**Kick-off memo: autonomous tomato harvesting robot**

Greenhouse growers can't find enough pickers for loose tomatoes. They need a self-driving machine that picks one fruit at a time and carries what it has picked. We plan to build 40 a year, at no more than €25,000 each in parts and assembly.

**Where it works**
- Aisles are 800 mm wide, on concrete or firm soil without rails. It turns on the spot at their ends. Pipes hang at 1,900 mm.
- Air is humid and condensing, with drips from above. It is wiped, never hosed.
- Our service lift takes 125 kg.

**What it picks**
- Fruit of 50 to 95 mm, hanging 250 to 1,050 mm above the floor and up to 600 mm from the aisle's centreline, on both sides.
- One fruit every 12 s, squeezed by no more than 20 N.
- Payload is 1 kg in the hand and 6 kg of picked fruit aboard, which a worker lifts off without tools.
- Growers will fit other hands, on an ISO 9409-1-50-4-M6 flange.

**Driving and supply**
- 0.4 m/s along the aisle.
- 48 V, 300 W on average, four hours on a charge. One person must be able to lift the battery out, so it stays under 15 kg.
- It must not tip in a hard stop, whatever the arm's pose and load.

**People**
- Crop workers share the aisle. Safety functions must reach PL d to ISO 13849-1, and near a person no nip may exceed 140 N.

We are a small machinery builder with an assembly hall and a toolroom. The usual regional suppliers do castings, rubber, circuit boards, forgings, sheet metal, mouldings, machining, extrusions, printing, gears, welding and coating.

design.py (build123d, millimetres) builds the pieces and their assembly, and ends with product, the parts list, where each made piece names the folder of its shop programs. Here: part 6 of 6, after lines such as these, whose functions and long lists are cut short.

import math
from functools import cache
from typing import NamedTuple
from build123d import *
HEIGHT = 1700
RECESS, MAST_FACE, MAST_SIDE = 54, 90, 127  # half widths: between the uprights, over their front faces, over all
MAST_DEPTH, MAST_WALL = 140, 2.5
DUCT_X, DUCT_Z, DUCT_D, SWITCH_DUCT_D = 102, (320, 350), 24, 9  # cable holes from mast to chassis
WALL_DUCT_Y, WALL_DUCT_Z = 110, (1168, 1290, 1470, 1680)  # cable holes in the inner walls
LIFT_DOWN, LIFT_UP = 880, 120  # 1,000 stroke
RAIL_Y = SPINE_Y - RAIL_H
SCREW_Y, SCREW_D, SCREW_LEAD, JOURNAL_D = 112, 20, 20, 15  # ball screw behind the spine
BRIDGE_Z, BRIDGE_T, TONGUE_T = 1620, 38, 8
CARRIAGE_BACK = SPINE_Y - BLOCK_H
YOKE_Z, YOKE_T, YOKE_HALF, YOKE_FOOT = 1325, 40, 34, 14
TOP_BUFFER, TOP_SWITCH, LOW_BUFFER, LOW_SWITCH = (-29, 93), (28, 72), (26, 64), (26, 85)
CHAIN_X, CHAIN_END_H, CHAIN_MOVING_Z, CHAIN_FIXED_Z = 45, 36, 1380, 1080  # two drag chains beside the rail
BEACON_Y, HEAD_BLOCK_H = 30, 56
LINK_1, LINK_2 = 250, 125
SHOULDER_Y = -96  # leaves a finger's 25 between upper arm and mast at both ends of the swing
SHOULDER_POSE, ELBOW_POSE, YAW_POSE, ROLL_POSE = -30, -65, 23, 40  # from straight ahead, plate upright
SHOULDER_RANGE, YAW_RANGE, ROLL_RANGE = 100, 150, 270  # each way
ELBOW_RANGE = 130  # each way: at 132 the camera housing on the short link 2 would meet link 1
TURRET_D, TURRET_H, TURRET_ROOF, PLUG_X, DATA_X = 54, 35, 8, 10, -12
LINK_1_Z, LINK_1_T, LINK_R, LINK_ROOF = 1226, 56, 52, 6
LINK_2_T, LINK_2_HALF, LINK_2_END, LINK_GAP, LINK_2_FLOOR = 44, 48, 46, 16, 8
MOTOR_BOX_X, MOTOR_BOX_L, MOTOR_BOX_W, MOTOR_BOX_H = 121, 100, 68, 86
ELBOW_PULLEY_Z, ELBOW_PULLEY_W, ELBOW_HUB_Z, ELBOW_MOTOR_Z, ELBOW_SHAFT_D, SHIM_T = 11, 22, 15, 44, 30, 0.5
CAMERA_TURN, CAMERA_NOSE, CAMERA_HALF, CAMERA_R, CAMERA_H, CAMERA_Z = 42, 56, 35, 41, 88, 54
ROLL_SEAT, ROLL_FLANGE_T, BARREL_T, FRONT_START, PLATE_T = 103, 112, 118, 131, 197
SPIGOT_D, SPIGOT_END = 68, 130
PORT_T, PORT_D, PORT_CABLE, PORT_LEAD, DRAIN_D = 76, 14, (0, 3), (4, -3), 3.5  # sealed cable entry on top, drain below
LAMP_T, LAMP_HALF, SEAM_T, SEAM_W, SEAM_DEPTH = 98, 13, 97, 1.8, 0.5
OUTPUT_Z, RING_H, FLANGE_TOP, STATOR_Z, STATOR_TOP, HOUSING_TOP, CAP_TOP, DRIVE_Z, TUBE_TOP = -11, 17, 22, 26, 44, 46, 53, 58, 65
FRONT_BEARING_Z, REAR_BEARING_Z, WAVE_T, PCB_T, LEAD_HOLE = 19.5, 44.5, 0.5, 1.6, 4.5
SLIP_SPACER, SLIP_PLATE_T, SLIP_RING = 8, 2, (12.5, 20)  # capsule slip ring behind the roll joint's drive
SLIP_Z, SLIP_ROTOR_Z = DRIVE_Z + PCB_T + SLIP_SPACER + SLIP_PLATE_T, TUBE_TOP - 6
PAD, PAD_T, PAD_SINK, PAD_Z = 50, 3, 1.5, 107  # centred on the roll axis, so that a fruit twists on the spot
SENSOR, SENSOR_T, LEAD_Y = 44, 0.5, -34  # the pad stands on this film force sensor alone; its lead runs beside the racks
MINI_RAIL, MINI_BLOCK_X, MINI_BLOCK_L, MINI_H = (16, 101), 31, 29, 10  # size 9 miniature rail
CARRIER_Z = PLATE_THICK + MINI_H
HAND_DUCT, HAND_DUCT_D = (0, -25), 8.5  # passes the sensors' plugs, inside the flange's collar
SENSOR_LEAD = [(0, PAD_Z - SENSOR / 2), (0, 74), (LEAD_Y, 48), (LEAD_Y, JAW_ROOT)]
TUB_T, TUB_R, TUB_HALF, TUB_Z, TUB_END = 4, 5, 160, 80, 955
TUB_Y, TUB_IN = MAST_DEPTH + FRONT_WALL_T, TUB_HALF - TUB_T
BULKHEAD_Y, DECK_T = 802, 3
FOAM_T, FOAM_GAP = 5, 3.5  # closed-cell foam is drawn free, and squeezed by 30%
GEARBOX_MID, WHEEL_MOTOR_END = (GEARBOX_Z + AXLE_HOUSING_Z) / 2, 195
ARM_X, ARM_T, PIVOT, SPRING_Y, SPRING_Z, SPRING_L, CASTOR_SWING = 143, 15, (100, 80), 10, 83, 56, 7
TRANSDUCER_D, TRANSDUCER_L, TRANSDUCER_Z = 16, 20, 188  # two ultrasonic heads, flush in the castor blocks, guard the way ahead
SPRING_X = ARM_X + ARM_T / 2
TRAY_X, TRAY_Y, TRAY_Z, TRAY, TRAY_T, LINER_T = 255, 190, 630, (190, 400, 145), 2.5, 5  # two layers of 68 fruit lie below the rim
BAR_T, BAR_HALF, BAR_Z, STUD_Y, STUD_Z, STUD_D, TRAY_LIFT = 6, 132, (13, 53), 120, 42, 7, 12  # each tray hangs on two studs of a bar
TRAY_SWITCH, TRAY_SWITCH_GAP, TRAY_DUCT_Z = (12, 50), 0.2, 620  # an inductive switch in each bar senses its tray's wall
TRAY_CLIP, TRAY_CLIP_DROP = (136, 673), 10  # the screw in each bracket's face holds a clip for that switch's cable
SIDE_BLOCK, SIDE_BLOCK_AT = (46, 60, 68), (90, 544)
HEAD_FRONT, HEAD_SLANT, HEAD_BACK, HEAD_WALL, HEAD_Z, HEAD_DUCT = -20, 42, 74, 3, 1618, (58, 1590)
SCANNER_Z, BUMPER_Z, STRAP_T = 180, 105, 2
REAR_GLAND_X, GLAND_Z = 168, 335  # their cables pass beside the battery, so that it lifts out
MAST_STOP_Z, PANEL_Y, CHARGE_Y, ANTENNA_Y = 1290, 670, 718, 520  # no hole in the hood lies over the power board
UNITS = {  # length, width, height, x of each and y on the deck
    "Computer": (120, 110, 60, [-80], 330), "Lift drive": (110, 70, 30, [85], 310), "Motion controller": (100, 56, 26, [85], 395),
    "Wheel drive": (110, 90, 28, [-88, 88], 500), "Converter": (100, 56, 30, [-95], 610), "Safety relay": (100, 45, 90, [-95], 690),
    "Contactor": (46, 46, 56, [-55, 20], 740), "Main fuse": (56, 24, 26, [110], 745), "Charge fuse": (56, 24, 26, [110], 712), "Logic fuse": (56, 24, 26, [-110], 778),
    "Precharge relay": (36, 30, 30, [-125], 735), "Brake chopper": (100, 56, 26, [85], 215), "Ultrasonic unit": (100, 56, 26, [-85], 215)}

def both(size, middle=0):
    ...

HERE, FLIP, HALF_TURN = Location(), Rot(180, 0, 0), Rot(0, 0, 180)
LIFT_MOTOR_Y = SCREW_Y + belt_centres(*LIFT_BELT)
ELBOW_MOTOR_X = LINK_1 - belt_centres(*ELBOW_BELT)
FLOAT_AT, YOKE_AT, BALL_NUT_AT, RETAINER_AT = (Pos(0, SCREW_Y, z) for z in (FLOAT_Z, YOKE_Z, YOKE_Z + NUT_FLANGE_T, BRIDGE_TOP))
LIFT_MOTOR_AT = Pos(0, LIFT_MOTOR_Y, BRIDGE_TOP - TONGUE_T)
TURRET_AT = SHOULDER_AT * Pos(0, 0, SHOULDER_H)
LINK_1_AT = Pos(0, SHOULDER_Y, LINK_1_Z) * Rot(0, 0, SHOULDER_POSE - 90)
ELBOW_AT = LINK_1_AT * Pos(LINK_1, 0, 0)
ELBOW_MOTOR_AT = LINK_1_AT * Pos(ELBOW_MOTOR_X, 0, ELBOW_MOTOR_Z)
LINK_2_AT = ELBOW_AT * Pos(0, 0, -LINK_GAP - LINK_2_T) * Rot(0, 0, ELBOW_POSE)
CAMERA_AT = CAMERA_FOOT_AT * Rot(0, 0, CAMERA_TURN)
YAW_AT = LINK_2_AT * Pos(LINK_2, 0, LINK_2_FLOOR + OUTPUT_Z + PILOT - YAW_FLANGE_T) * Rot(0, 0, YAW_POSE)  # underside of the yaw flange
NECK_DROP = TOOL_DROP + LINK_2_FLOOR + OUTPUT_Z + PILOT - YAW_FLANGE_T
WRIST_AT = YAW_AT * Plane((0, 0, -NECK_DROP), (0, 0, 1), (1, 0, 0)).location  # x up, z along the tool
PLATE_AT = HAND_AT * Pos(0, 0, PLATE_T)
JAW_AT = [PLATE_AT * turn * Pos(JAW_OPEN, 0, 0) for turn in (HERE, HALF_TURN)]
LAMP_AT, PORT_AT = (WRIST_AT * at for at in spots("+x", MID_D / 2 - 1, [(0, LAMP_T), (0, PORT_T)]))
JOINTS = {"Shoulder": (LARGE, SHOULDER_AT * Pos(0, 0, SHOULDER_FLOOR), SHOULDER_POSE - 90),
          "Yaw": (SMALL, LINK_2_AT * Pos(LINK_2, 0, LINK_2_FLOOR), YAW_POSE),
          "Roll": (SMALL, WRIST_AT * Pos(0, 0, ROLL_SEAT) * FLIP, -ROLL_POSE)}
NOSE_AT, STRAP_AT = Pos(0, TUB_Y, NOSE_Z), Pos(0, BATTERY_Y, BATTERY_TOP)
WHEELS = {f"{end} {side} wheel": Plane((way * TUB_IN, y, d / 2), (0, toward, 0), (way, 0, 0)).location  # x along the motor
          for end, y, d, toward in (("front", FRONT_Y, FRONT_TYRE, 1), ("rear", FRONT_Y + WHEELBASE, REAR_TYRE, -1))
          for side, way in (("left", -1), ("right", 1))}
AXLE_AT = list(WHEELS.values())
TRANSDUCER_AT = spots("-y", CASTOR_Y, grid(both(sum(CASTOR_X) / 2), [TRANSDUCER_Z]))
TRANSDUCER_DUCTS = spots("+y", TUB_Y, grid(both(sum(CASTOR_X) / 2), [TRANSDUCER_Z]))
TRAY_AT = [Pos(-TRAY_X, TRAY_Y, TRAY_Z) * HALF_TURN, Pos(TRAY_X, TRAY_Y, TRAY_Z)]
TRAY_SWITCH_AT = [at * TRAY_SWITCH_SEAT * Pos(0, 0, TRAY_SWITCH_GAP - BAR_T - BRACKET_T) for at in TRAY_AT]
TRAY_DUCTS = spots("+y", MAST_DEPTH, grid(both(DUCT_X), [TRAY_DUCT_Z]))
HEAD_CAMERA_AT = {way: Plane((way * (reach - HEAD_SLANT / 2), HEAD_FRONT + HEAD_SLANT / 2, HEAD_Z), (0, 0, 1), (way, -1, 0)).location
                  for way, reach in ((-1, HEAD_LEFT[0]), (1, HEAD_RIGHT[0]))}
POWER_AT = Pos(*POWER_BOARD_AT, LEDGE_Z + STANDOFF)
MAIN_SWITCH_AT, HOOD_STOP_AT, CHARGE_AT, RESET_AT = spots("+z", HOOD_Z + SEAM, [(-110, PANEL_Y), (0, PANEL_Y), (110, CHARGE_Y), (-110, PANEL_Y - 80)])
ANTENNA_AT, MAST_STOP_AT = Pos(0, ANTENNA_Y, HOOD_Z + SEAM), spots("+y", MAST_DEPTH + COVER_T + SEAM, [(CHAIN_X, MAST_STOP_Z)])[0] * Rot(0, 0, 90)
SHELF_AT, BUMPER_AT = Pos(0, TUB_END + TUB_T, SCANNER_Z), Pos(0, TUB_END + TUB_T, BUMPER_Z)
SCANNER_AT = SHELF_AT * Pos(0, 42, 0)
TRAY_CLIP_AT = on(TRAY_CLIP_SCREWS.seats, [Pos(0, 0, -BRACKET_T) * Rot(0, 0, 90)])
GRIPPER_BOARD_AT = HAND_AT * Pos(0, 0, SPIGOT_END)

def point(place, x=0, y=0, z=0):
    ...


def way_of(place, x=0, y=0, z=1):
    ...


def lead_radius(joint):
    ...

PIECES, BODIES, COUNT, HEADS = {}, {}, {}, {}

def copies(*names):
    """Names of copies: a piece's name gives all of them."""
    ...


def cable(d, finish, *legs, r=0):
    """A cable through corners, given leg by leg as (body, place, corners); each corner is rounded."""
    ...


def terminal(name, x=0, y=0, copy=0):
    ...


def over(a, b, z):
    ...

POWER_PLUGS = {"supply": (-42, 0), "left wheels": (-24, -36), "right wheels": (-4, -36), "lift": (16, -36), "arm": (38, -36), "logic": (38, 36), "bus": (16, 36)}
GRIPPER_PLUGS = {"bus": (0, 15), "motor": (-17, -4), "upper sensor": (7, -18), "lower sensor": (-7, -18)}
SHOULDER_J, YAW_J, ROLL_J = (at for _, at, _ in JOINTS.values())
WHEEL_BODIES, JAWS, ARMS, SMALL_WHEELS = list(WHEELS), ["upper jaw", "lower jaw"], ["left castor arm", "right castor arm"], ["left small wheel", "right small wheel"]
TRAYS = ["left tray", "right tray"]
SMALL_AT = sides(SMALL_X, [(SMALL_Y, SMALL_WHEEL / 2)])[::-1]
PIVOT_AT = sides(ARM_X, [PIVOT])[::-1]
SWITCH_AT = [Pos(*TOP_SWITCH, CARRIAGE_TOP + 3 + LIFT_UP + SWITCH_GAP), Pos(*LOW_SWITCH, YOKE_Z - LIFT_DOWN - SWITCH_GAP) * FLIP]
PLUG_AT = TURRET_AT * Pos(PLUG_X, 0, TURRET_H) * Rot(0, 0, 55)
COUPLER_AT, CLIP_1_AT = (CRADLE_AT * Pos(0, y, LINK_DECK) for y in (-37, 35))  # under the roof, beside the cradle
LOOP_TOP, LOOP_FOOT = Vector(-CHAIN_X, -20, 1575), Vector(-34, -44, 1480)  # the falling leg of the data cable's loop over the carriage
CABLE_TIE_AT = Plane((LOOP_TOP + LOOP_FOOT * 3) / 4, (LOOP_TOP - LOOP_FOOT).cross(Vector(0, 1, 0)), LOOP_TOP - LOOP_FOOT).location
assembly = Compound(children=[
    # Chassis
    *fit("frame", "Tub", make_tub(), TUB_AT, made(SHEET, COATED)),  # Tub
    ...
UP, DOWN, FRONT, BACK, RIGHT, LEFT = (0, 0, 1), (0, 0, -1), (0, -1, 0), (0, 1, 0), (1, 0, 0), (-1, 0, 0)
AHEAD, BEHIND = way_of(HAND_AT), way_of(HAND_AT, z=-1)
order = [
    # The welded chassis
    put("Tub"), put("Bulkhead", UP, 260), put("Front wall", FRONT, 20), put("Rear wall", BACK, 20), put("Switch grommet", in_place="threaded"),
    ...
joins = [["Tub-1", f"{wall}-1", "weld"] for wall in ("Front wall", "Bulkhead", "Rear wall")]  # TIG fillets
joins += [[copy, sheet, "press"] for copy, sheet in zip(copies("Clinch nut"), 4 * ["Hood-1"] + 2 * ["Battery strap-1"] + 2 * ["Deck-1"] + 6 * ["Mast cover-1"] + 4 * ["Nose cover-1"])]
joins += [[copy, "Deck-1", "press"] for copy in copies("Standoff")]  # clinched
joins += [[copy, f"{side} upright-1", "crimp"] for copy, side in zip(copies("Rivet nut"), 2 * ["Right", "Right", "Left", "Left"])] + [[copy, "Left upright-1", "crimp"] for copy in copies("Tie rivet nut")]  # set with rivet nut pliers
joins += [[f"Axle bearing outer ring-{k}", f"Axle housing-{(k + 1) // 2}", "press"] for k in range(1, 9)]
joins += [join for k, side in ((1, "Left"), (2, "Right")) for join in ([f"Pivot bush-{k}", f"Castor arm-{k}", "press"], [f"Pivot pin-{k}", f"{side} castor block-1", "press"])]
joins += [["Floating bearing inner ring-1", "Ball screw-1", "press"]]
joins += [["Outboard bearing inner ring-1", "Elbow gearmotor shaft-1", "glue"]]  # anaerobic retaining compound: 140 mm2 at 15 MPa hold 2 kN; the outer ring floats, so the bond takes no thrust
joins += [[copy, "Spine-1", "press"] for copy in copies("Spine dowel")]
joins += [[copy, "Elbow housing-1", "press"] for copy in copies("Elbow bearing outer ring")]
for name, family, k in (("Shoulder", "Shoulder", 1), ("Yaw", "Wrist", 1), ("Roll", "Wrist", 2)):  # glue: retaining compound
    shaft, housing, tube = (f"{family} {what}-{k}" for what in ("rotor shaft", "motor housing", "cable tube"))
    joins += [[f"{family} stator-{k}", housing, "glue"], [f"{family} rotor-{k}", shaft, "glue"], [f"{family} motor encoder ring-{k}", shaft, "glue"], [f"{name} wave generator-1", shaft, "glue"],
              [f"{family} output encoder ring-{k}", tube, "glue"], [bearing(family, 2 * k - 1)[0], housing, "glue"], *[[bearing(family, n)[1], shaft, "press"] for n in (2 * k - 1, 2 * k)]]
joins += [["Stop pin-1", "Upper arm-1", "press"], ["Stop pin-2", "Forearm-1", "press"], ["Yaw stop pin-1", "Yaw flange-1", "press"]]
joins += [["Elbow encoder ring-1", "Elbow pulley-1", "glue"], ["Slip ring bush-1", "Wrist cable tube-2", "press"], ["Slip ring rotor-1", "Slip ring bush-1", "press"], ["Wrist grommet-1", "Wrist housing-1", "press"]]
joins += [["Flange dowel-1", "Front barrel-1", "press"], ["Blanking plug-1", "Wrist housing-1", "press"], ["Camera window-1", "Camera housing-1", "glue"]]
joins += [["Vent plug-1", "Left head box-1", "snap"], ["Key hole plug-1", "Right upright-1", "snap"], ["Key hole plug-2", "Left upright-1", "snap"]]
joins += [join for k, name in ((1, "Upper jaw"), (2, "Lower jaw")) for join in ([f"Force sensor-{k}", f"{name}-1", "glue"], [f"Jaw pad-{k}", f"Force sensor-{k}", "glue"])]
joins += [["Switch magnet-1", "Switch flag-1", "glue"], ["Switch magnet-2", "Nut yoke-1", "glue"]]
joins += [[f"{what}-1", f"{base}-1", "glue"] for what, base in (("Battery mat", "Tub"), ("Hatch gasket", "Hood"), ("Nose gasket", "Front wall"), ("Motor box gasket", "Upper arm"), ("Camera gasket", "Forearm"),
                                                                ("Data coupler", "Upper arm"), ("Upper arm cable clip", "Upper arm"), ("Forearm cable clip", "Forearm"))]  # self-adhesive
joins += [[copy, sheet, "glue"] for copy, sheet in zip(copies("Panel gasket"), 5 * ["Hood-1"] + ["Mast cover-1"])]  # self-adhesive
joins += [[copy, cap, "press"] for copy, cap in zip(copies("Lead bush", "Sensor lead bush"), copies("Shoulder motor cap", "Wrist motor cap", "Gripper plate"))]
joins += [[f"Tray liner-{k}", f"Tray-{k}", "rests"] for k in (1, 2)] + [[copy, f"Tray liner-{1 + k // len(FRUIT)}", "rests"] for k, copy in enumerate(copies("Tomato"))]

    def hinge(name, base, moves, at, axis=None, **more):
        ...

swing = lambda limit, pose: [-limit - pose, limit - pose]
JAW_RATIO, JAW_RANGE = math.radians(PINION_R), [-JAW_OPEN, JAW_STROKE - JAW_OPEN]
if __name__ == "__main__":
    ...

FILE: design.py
    joints = [
        {"name": "lift", "type": "slide", "on": "frame", "moves": "carriage", "at": [0, RAIL_Y, YOKE_Z], "axis": list(UP), "range": [-LIFT_DOWN, LIFT_UP]},
        hinge("shoulder", "carriage", "link 1", SHOULDER_J, range=swing(SHOULDER_RANGE, SHOULDER_POSE)),
        hinge("elbow", "link 1", "link 2", ELBOW_AT, range=swing(ELBOW_RANGE, ELBOW_POSE)),
        hinge("wrist yaw", "link 2", "wrist", YAW_J, range=swing(YAW_RANGE, YAW_POSE)),
        hinge("wrist roll", "wrist", "hand", ROLL_J, AHEAD, range=swing(ROLL_RANGE, ROLL_POSE)),
        hinge("gripper", "hand", "pinion", PLATE_AT, BEHIND, range=[v / JAW_RATIO for v in JAW_RANGE]),
        *[{"name": name, "type": "slide", "on": "hand", "moves": name, "at": point(at, MINI_BLOCK_X, 0, CARRIER_Z - 5), "axis": way_of(at, 1, 0, 0), "range": JAW_RANGE} for name, at in zip(JAWS, JAW_AT)],
        hinge("lift screw", "frame", "lift screw", RETAINER_AT), hinge("lift motor", "frame", "lift motor", LIFT_MOTOR_AT),
        hinge("shoulder rotor", "carriage", "shoulder rotor", SHOULDER_J), hinge("elbow motor", "link 1", "elbow motor", ELBOW_MOTOR_AT),
        hinge("yaw rotor", "link 2", "yaw rotor", YAW_J), hinge("roll rotor", "wrist", "roll rotor", ROLL_J, AHEAD),
        *[hinge(name, "frame", name, at, RIGHT) for name, at in WHEELS.items()],
        *[hinge(name, "frame", name, at, LEFT, range=[0, CASTOR_SWING]) for name, at in zip(ARMS, PIVOT_AT)],
        *[hinge(name, arm, name, at, RIGHT) for name, arm, at in zip(SMALL_WHEELS, ARMS, SMALL_AT)],
        # A tray is guided until its studs leave the keyholes' slots; above that it is free
        *[{"name": name, "type": "slide", "on": "frame", "moves": name, "at": point(at, -TRAY[0] / 2, 0, STUD_Z), "axis": list(UP), "range": [0, TRAY_LIFT / 2], "lifts_off": True} for name, at in zip(TRAYS, TRAY_AT)]]

    # Supply rails, and what they feed:
    #   48 V, 30 A: battery > main fuse > main switch > two contactors in series > power board, which fuses four branches:
    #     left and right wheel drive (10 A each; two gearmotors with encoders and brakes on each, one cable a motor),
    #     lift drive (15 A; servo, encoder and brake in one cable), arm (7.5 A; shoulder, elbow, yaw and roll drives in a chain).
    #     At a reset the second contactor closes, then the precharge relay across the first (2.5 A at most, for 0.5 s), then the first.
    #     The brake chopper, on the lift drive's terminals, takes what braking feeds back when the battery is full or cut off.
    #   Charging, 20 A in 2 x 2.5 mm2: socket > charge fuse > battery, whose protection ends the charge.
    #   24 V, 6 A: main switch > 5 A logic fuse > converter > computer, motion controller, safety relay, ultrasonic unit, and through the power board
    #     the arm's logic, work lamp and, by the roll joint's slip ring, the gripper board (gripper gearmotor, its encoder, two force sensors).
    #   Signals: one CAN line joins motion controller, safety relay and all drives; limit switches, beacon and the distances ahead on the controller's inputs and outputs; the elbow's read head to its drive;
    #     head cameras, scanner and antenna straight to the computer; the depth camera's data and supply in the green cable, with a plug on the shoulder and a coupler in the upper arm.
    #   The safety relay feeds and reads the ultrasonic unit, both side range sensors and both tray switches. It commands the wheel and lift drives by a cable each, the arm's drives by CANopen Safety.
    #   Emergency stop, which latches: only the two buttons, the bumper, and a drive that breaks a limit. Every axis is braked (the arm within 0.2 s, the wheels at 1 m/s2 going forward and 1.5 in reverse);
    #     0.7 s later the relay drops both contactors, whose mirror contacts it watches, and the brakes fall in. The computer stays on; the reset button closes the relay again.
    #   Protective functions, which leave the contactors in and end by themselves 2 s after their cause:
    #     Field ahead, near (0.6 m): the wheels stop. It never stops the arm, so a hand that picks low finishes its pick; the base drives only with the lift in its upper half, clear of the beams.
    #     Field ahead, far (2.5 m), or beside either tray (0.45 m): the hand is held to 250 mm/s and every nip to 140 N (shoulder 9 N m, elbow 6, yaw 3, lift 140 N beyond the weight that it carries).
    #       These limits always hold in the last 25 degrees of the shoulder's and the elbow's swing, and within 120 of mast, trays and floor.
    #     A tray off its studs: wheels, lift and arm stand still until it hangs again.
    #     Reversing, under scanner and bumper, is held to 0.3 m/s.
    #     The gripper keeps its 24 V and its fruit; its driver's current limit and the force sensors hold each jaw to 15 N.
    #   No mains comes aboard, so nothing is earthed. The covers lap or stand on gaskets and shed drips, and the power board is varnished; the base is vented and drained, and is not to be hosed.
    POWER, DATA, SIGNAL, RED = "black rubber", "#12702e plastic", "grey plastic", "red plastic"
    fixed = lambda *corners: ("frame", HERE, corners)
    plug = lambda name: point(POWER_AT, *POWER_PLUGS[name], PCB_T)
    duct = lambda way, hole, dx, dz, y=104: [(way * DUCT_X + dx, TUB_Y + 30, DUCT_Z[hole] + dz), (way * DUCT_X + dx, y, DUCT_Z[hole] + dz)]
    from_unit = lambda spot, z, y=250: [spot, (spot[0], spot[1], z), (spot[0], y, z)]
    from_the_rear = lambda way, z: [(way * REAR_GLAND_X, *spot) for spot in ((TUB_END + 46, GLAND_Z), (BULKHEAD_Y, GLAND_Z), (BULKHEAD_Y - 50, z))]
    battery_plug = lambda x: point(STRAP_AT, x, -40, 18)
    CHAIN_FRONT, CHAIN_BACK = CARRIAGE_BACK + 11, MAST_DEPTH - 11
    LOOP_Z = CHAIN_MOVING_Z - LIFT_DOWN / 2 - (CHAIN_BACK - CHAIN_FRONT) / 2 - 14  # a straight link is left at the bottom of the stroke

    def up_the_chain(way):
        x, z = way * CHAIN_X, WALL_DUCT_Z[0] + 3
        return [(way * 88, 100, z - 120), (way * 88, 100, z), (x, 117, z), (x, CHAIN_BACK, CHAIN_FIXED_Z + CHAIN_END_H + 8), (x, CHAIN_BACK, CHAIN_FIXED_Z)]

    def drag_chain(way):
        x = way * CHAIN_X
        return cable(13, "black plastic", fixed((x, CHAIN_BACK, CHAIN_FIXED_Z), (x, CHAIN_BACK, LOOP_Z), (x, CHAIN_FRONT, LOOP_Z)), ("carriage", HERE, [(x, CHAIN_FRONT, CHAIN_MOVING_Z)]), r=(CHAIN_BACK - CHAIN_FRONT) / 2)

    def motor_leads(name, body):
        joint, at, _ = JOINTS[name]
        return cable(2.5, RED, (body, at, [(0, lead_radius(joint), z) for z in (STATOR_TOP, DRIVE_Z)]))

    ON_DRIVE = DRIVE_Z + 4.5
    cables = [
        cable(8, RED, fixed(*over(battery_plug(-98), terminal("Main fuse", 18), 400))),
        cable(8, RED, fixed(terminal("Main fuse", -18), (92, 745, 372), (-104, PANEL_Y + 34, 400), (-104, PANEL_Y + 6, 400), point(MAIN_SWITCH_AT, 6, 0, 0))),
        cable(8, RED, fixed(*over(point(MAIN_SWITCH_AT, -6, 0, 0), terminal("Contactor", -12), 385))),
        cable(8, RED, fixed(*over(terminal("Contactor", 12), terminal("Contactor", -12, 0, 1), 358))),
        cable(8, RED, fixed(*over(terminal("Contactor", 12, 0, 1), plug("supply"), 362))),
        cable(4, RED, fixed(*over(terminal("Contactor", -12, -14), terminal("Precharge relay", 8), 344))),
        cable(6, POWER, fixed(*over(terminal("Lift drive", -30, -28), terminal("Brake chopper", -30, 18), 325))),
        cable(8, RED, fixed(*over(terminal("Contactor", -12, 14), terminal("Logic fuse", -18), 358))),
        cable(5, RED, fixed(*over(terminal("Logic fuse", 18), terminal("Converter", 40), 372))),
        cable(9, POWER, fixed(*over(battery_plug(-82), terminal("Charge fuse", -18), 412))),
        cable(9, POWER, fixed(*from_unit(terminal("Charge fuse", 18), 350)[:2], point(CHARGE_AT, z=-35), point(CHARGE_AT))),
        cable(4, SIGNAL, fixed(*over(terminal("Safety relay", -44), point(RESET_AT), 410))),
        cable(6, POWER, fixed(*over(plug("left wheels"), terminal("Wheel drive", 40, 36, 0), 330))),
        cable(6, POWER, fixed(*over(plug("right wheels"), terminal("Wheel drive", -9, 36, 1), 330))),
        cable(6, POWER, fixed(*over(plug("lift"), terminal("Lift drive", 16, 28), 336))),
        cable(4, RED, fixed(*over(terminal("Converter", 40, 18), plug("logic"), 322))),
        cable(4, RED, fixed(*over(terminal("Converter", -20, -18), terminal("Computer", -35, 46), 352))),
        cable(4, RED, fixed(*over(terminal("Converter", -30, 18), terminal("Safety relay", -30), 382))),
        cable(4, SIGNAL, fixed(*over(terminal("Safety relay", 42), terminal("Contactor", 0, 16), 380))),
        cable(4, SIGNAL, fixed(*over(terminal("Safety relay", 42, -12), terminal("Contactor", 0, -16, 1), 377))),
        cable(3, SIGNAL, fixed(*over(terminal("Safety relay", -38, 12), terminal("Precharge relay", -8), 374))),
        cable(4, SIGNAL, fixed(*over(terminal("Safety relay", 18, -12), terminal("Motion controller", -12, 18), 378))),
        cable(4, SIGNAL, fixed(*over(terminal("Safety relay", -4, -12), terminal("Ultrasonic unit", 30, 18), 378))),
        cable(4, SIGNAL, fixed(*over(terminal("Ultrasonic unit", 42), terminal("Motion controller", -10, -18), 366))),
        *[cable(4, SIGNAL, fixed(*over(terminal("Safety relay", x, -18), terminal("Wheel drive", -42, 36, k), 383))) for k, x in enumerate((-35, 24))],
        cable(4, SIGNAL, fixed(*over(terminal("Safety relay", 13, -18), terminal("Lift drive", 36, 28), 397))),
        *[cable(3, SIGNAL, fixed(*over(terminal("Ultrasonic unit", 40 * way, -18), point(wall, z=10.5), 311), point(head, z=-TRANSDUCER_L))) for way, wall, head in zip((-1, 1), TRANSDUCER_DUCTS, TRANSDUCER_AT)],
        cable(5, SIGNAL, fixed(*over(terminal("Safety relay", 28), point(HOOD_STOP_AT), 410))),
        cable(5, SIGNAL, fixed(*over(terminal("Computer", 45, 46), terminal("Motion controller", -40), 354))),
        cable(4, SIGNAL, fixed(*over(terminal("Motion controller", -20, -18), terminal("Lift drive", -20, 28), 322))),
        cable(4, SIGNAL, fixed(*over(terminal("Motion controller", 0, 18), terminal("Wheel drive", -5, -36, 1), 320))),
        cable(4, SIGNAL, fixed(*over(terminal("Motion controller", -30, 18), terminal("Wheel drive", 10, -36, 0), 320))),
        cable(4, SIGNAL, fixed(*over(terminal("Motion controller", 44, 18), plug("bus"), 348))),
        cable(3, POWER, fixed(*over(terminal("Computer", 20, 46), point(ANTENNA_AT), 400))),
        *[cable(7, POWER, fixed(*over(terminal("Wheel drive", -way * 50, y - UNITS["Wheel drive"][4], way > 0), (way * 5, y, end[2]), 340), (end[0], y, end[2]), end))
          for at, way, y in zip(AXLE_AT, (-1, 1, -1, 1), (466, 466, 500, 500)) for end in [point(at, WHEEL_MOTOR_END, 0, GEARBOX_MID)]],
        cable(5, POWER, fixed(point(SCANNER_AT, 25, 0, 14), (REAR_GLAND_X, TUB_END + 46, SCANNER_Z + 14), *from_the_rear(1, 395), (REAR_GLAND_X, 600, 395), *from_unit(terminal("Computer", 0, 46), 395, 560)[::-1])),
        cable(4, POWER, fixed(point(BUMPER_AT, -REAR_GLAND_X, 42, 18), *from_the_rear(-1, 384), *from_unit(terminal("Safety relay", -14), 384, 720)[::-1])),
        # Up the mast
        cable(8, "orange plastic", fixed(*from_unit(terminal("Lift drive", 12, -28), DUCT_Z[1], 230), *duct(1, 1, -4.5, 0), (DUCT_X - 4.5, 108, WALL_DUCT_Z[2]), (CHAIN_X, 108, WALL_DUCT_Z[2]),
                                         (CHAIN_X - 4, LIFT_MOTOR_Y - 15, WALL_DUCT_Z[2] + 22), point(LIFT_MOTOR_AT, 14, -15, -156))),
        cable(3, SIGNAL, fixed(*from_unit(terminal("Motion controller", 20, -18), 344), *duct(1, 1, 3, -5.5, 116), (DUCT_X + 3, 116, WALL_DUCT_Z[3]), (CHAIN_X, 108, WALL_DUCT_Z[3]), (*TOP_SWITCH, WALL_DUCT_Z[3]), point(SWITCH_AT[0], z=50))),
        cable(3, SIGNAL, fixed(*from_unit(terminal("Motion controller", -45, -18), DUCT_Z[1]), (LOW_SWITCH[0], TUB_Y + 30, DUCT_Z[1]), (*LOW_SWITCH, DUCT_Z[1]), point(SWITCH_AT[1], z=50))),
        cable(3, SIGNAL, fixed(*from_unit(terminal("Motion controller", -36, -18), 360, 260), *duct(-1, 1, -3, -5.5, 116), (-DUCT_X - 3, 116, WALL_DUCT_Z[3]), (-CHAIN_X, 108, WALL_DUCT_Z[3]),
                               (0, 68, BRIDGE_Z + HEAD_BLOCK_H - 14.5), (0, BEACON_Y, BRIDGE_Z + HEAD_BLOCK_H - 14.5), (0, BEACON_Y, BRIDGE_Z + HEAD_BLOCK_H - 9))),
        cable(5, SIGNAL, fixed(*from_unit(terminal("Safety relay", 8), 392, 400), *duct(1, 0, 5, 0, 92), (DUCT_X + 5, 92, MAST_STOP_Z - 80), (DUCT_X + 5, 108, MAST_STOP_Z), (CHAIN_X, 108, MAST_STOP_Z), point(MAST_STOP_AT))),
        *[cable(5, POWER, fixed(*from_unit(terminal("Computer", 20 * way + 20, -46), 356, 240), *duct(way, 0, -5 * way, 0, 80), (way * (DUCT_X - 5), *HEAD_DUCT), (way * 146, *HEAD_DUCT),
                                point(HEAD_CAMERA_AT[way], HEAD_DUCT[1] - HEAD_Z, -16.5 * way, -24))) for way in (-1, 1)],
        *[cable(4, SIGNAL, fixed(*from_unit(terminal("Safety relay", 38 * way - 8, -18), 388, 400), *duct(way, 0, 0, 5, 112), (way * DUCT_X, SIDE_BLOCK_AT[0], SIDE_BLOCK_AT[1] - 60), (way * DUCT_X, *SIDE_BLOCK_AT), (way * (MAST_SIDE + FOAM_GAP), *SIDE_BLOCK_AT)))
          for way in (-1, 1)],
        *[cable(4, POWER, fixed(*from_unit(terminal("Safety relay", 38 * way - 2, -18), 388, 400), *duct(way, 0, 0, -5, 122), (way * DUCT_X, 122, TRAY_DUCT_Z), point(wall, z=48)),
                ("frame", clip, [(TRAY_DUCT_Z - TRAY_CLIP[1], 0, -43), (TRAY_DUCT_Z - TRAY_CLIP[1], 0, -TRAY_CLIP_DROP), (28, 0, -TRAY_CLIP_DROP)]),
                fixed((*point(switch, z=TRAY_SWITCH[1] + 18)[:2], TRAY_CLIP[1] + 28), point(switch, z=TRAY_SWITCH[1] + 18), point(switch, z=TRAY_SWITCH[1])))
          for way, wall, clip, switch in zip((-1, 1), TRAY_DUCTS, TRAY_CLIP_AT, TRAY_SWITCH_AT)],
        drag_chain(-1), drag_chain(1),
        # Along the arm
        cable(6, POWER, fixed(*from_unit(plug("arm"), 358), *duct(1, 1, 4.5, 3, 98), *up_the_chain(1), (CHAIN_X, CHAIN_BACK, LOOP_Z), (CHAIN_X, CHAIN_FRONT, LOOP_Z)),
              ("carriage", HERE, [(CHAIN_X, CHAIN_FRONT, CHAIN_MOVING_Z), (CHAIN_X, CHAIN_FRONT, 1437), (CHAIN_X, -30, 1437)]), ("carriage", PLUG_AT, [(34, 0, 40), (20, 0, 40)])),
        cable(5, DATA, fixed(*from_unit(terminal("Computer", -26, -46), 356, 240), *duct(-1, 1, 0, 3, 98), *up_the_chain(-1), (-CHAIN_X, CHAIN_BACK, LOOP_Z), (-CHAIN_X, CHAIN_FRONT, LOOP_Z)),
              ("carriage", HERE, [(-CHAIN_X, CHAIN_FRONT, CHAIN_MOVING_Z), (-CHAIN_X, CHAIN_FRONT, 1575), LOOP_TOP, point(CABLE_TIE_AT), LOOP_FOOT, (DATA_X, SHOULDER_Y, 1445)]),
              ("carriage", TURRET_AT, [(DATA_X, 0, TURRET_H + 38)])),
        cable(5, DATA, ("carriage", TURRET_AT, [(DATA_X, 0, TURRET_H - TURRET_ROOF), (DATA_X, 0, 21), (-3, 0, 6), (-3, 0, -20)]),
              ("link 1", LINK_1_AT, [(0, -3, LINK_1_T), (0, -3, 24), (60, -32, 30)]), ("link 1", COUPLER_AT, [(-28, 0, -6), (-15, 0, -6)])),
        cable(5, DATA, ("link 1", COUPLER_AT, [(15, 0, -6), (47, 0, -6)]), ("link 1", LINK_1_AT, [(LINK_1 - 40, -3.5, 42.5), (LINK_1, -3.5, 42.5), (LINK_1, -3.5, 10)]),
              ("link 2", LINK_2_AT, [(0, -3, LINK_2_T), (0, -3, 14), (38, -4, 24), (76, -4, 24), (LINK_2 - 34, -5, 39), (LINK_2 - 34, -5, 66)]),
              ("link 2", CAMERA_AT, [(-24, 14, CAMERA_Z + 14), (CAMERA_NOSE - 25.5, 10, CAMERA_Z + 14)])),
        cable(3, POWER, ("carriage", TURRET_AT, [(PLUG_X + 3, 0, TURRET_H - TURRET_ROOF), (PLUG_X + 3, 0, 20), (21.5, 0, 8)]), ("carriage", SHOULDER_J, [(21.5, 0, ON_DRIVE)])),
        cable(6, POWER, ("carriage", TURRET_AT, [(PLUG_X - 2, 0, TURRET_H - TURRET_ROOF), (PLUG_X - 2, 0, 22), (2.8, 0, 6), (2.8, 0, -20)]),
              ("link 1", LINK_1_AT, [(0, 3, LINK_1_T), (0, 3, 12), (54, 6, 12), (54, 6, LINK_1_T - LINK_ROOF - 16)])),
        cable(4, RED, ("link 1", LINK_1_AT, [(70, 0, 39), (MOTOR_BOX_X - 39, 12, 39), (MOTOR_BOX_X - 39, 12, ELBOW_MOTOR_Z + 62), (ELBOW_MOTOR_X - 28.5, 9, ELBOW_MOTOR_Z + 62)])),
        cable(2.5, SIGNAL, ("link 1", LINK_1_AT, [(LINK_1 + 21, 0, 42), (LINK_1 + 12, 0, 42), (LINK_1 + 2, 28.5, 44.5), (186, 28.5, 44.5), (166, 43, 44.5), (110, 43, 44.5), (88, 26, 44.5), (88, -7, 42), (70, -7, 42)])),
        cable(6, POWER, ("link 1", LINK_1_AT, [(58, 13, 39), (62, 35, 40), (172, 35, 40), (LINK_1 - 40, 3.5, 42.5), (LINK_1, 3.5, 42.5), (LINK_1, 3.5, 10)]),
              ("link 2", LINK_2_AT, [(0, 3, LINK_2_T), (0, 3, 14), (38, 4, 24), (76, 4, 24), (LINK_2 - 34, 5, 39), (LINK_2 - 34, 5, 100), (LINK_2, 19.5, 100), (LINK_2, 19.5, LINK_2_FLOOR + ON_DRIVE)])),
        cable(5, POWER, ("link 2", YAW_J, [(0, -22, ON_DRIVE), (0, -32, 84), (0, -32, 108), (0, 0, 108), (0, 0, 40)]),
              ("wrist", YAW_AT, [(0, 0, 20), (0, 0, -10), (46, 0, -6)]),
              ("wrist", WRIST_AT, [(NECK_DROP - 6, 0, PORT_T + PORT_CABLE[1]), (32, 0, PORT_T + PORT_CABLE[1]), (32, 0, 16), (0, 19.5, 16), (0, 19.5, ROLL_SEAT - ON_DRIVE)]), r=15.5),
        cable(4, POWER, ("wrist", ROLL_J, [(-22, 0, ON_DRIVE), (-22, 0, SLIP_Z + 14.5), (-SLIP_RING[0] / 2, 0, SLIP_Z + 14.5)])),
        cable(4, POWER, ("hand", GRIPPER_BOARD_AT, [(0, 0, ROLL_SEAT - SLIP_ROTOR_Z - SPIGOT_END), (0, 0, 17), (*GRIPPER_PLUGS["bus"], 17), (*GRIPPER_PLUGS["bus"], PCB_T)])),
        cable(2, POWER, ("wrist", PORT_AT, [(PORT_LEAD[0], LAMP_T - LAMP_HALF - PORT_T, 8), (*PORT_LEAD, 8), (*PORT_LEAD, -15)]), ("wrist", WRIST_AT, [(32, 4, 30), (19.5, 3, 30), (19.5, 3, ROLL_SEAT - ON_DRIVE)])),
        cable(3, RED, ("hand", GRIPPER_BOARD_AT, [(*GRIPPER_PLUGS["motor"], PCB_T), (*GRIPPER_PLUGS["motor"], 48), (-17, 22, 48), (-17, 22, 27), (-6.8, 8.7, 27)])),
        *[cable(2, SIGNAL, ("hand", GRIPPER_BOARD_AT, [(*GRIPPER_PLUGS[f"{name.split()[0]} sensor"], z) for z in (PCB_T, 46)] + [(22 * way, -18, 46), (22 * way, -18, 20), (1.2 * way, HAND_DUCT[1], 20)]),
                ("hand", PLATE_AT, [(1.2 * way, HAND_DUCT[1], 13), (1.2 * way, LEAD_Y + 2, 19)]), (name, at, [(PAD_T + 0.25, way * y, z) for y, z in [(LEAD_Y, 19), *SENSOR_LEAD[2::-1]]]))
          for name, at, way in zip(JAWS, JAW_AT, (1, -1))],
        motor_leads("Shoulder", "carriage"), motor_leads("Yaw", "link 2"), motor_leads("Roll", "wrist")]

    product = {
        "name": "Autonomous tomato harvesting robot",
        "yearly": 40,
        "pieces": PIECES,
        "bodies": BODIES,
        "joins": joins,
        "joints": joints,
        "stops": [{"joint": "lift", "at": LIFT_UP, "between": ["Nut yoke-1", "Top buffer-1"]}, {"joint": "lift", "at": -LIFT_DOWN, "between": ["Nut yoke-1", "Low buffer-1"]},
                  {"joint": "upper jaw", "at": JAW_RANGE[1], "between": ["Carrier-1", "End stop-1"]}, {"joint": "lower jaw", "at": JAW_RANGE[1], "between": ["Carrier-2", "Leaf guard-1"]},
                  *[{"joint": name, "at": 0, "between": [f"Tray-{k}", f"Tray stud-{2 * k}"]} for k, name in enumerate(TRAYS, 1)],
                  *[{"joint": name, "at": JAW_RANGE[0], "between": ["Jaw pad-1", "Jaw pad-2"]} for name in JAWS],
                  *[{"joint": name, "at": end, "between": [f"Castor arm-{k}", f"{side} castor block-1"]} for k, name, side in zip((1, 2), ARMS, ("Left", "Right")) for end in (0, CASTOR_SWING)]],
        "couples": [{"follows": "lift screw", "drive": "lift", "ratio": -360 / SCREW_LEAD, "between": ["Ball screw-1", "Ball nut-1"], "unit": True},
                    {"follows": "lift motor", "drive": "lift screw", "between": ["Servo pulley-1", "Screw pulley-1"], "belt": "Lift belt-1"},
                    {"follows": "elbow motor", "drive": "elbow", "between": ["Elbow motor pulley-1", "Elbow pulley-1"], "belt": "Elbow belt-1"},
                    *[{"follows": f"{name.lower()} rotor", "drive": axis, "ratio": ratio + 1, "between": [f"{name} wave generator-1", f"{name} reducer output-1"], "unit": True}
                      for name, axis, ratio in (("Shoulder", "shoulder", 80), ("Yaw", "wrist yaw", 80), ("Roll", "wrist roll", 50))],
                    *[{"follows": name, "drive": "gripper", "ratio": JAW_RATIO, "between": [f"Rack-{k}", "Pinion-1"]} for k, name in enumerate(JAWS, 1)]],
        "drives": [{"joint": "lift", "by": ["Lift servo-1", "Lift servo shaft-1"], "rated": 400, "peak": 1200, "speed": 400, "brake": True},
                   {"joint": "shoulder", "by": ["Shoulder stator-1", "Shoulder rotor-1"], "rated": 25, "peak": 43, "speed": 120},
                   {"joint": "elbow", "by": ["Elbow gearmotor-1", "Elbow gearmotor shaft-1"], "rated": 12, "peak": 18, "speed": 150},
                   {"joint": "wrist yaw", "by": ["Wrist stator-1", "Wrist rotor-1"], "rated": 6, "peak": 18, "speed": 180},
                   {"joint": "wrist roll", "by": ["Wrist stator-2", "Wrist rotor-2"], "rated": 3, "peak": 10, "speed": 240},
                   {"joint": "gripper", "by": ["Gripper gearmotor-1", "Gripper gearmotor shaft-1"], "rated": 0.45, "peak": 0.9, "speed": 490},
                   *[{"joint": name, "by": [f"Wheel gearmotor-{k}", f"Wheel gearmotor shaft-{k}"], "rated": 30, "peak": 60, "speed": 200, "brake": True} for k, name in enumerate(WHEELS, 1)]],
        "tools": [{"on": "Gripper plate-1", "at": point(PLATE_AT, z=PAD_Z), "payload_kg": 1}],
        "rolls": {"along": list(FRONT), "wheels": [[name, tyre] for name, tyre in zip(WHEEL_BODIES + SMALL_WHEELS, copies("Front tyre", "Rear tyre", "Small wheel tyre"))]},
        "springs": [{"copy": f"Castor spring-{k}", "from": ["frame", [x, SPRING_Y, SPRING_Z + SPRING_L]], "to": [arm, [x, SPRING_Y, SPRING_Z]]} for k, arm, x in zip((1, 2), ARMS, both(SPRING_X))],
        "cables": cables,
        "order": order,
        "carries": [{"on": [tray], "newtons": 30} for tray in copies("Tray")],
        "tolerances": {"together": [["Foot plate", "Spine"]]},  # their dowel holes are reamed as a pair
        "show": [{"move": {"roll": 300, "lift": 100, "gripper": 75}, "seconds": 1.2},
                 {"move": {"shoulder": -35, "elbow": 45, "wrist yaw": -28, "lift": 20}, "seconds": 1},
                 {"move": {"gripper": -20}, "seconds": 0.4},
                 {"move": {"wrist roll": -300}, "seconds": 1},
                 {"move": {"shoulder": -68, "elbow": 10, "wrist yaw": -50, "wrist roll": 50}, "seconds": 1.2},
                 {"move": {"lift": -230}, "seconds": 0.8},
                 {"move": {"gripper": 75}, "seconds": 0.3},
                 {"move": {"lift": 0}, "seconds": 0.7},
                 {"move": {"shoulder": 0, "elbow": 0, "wrist yaw": 0, "wrist roll": 0, "gripper": 0}, "seconds": 1}],
        "spec": {"grams": 97000, "size": [None, None, HEIGHT], "volts": 48, "watts": 300, "run_hours": 4},
    }
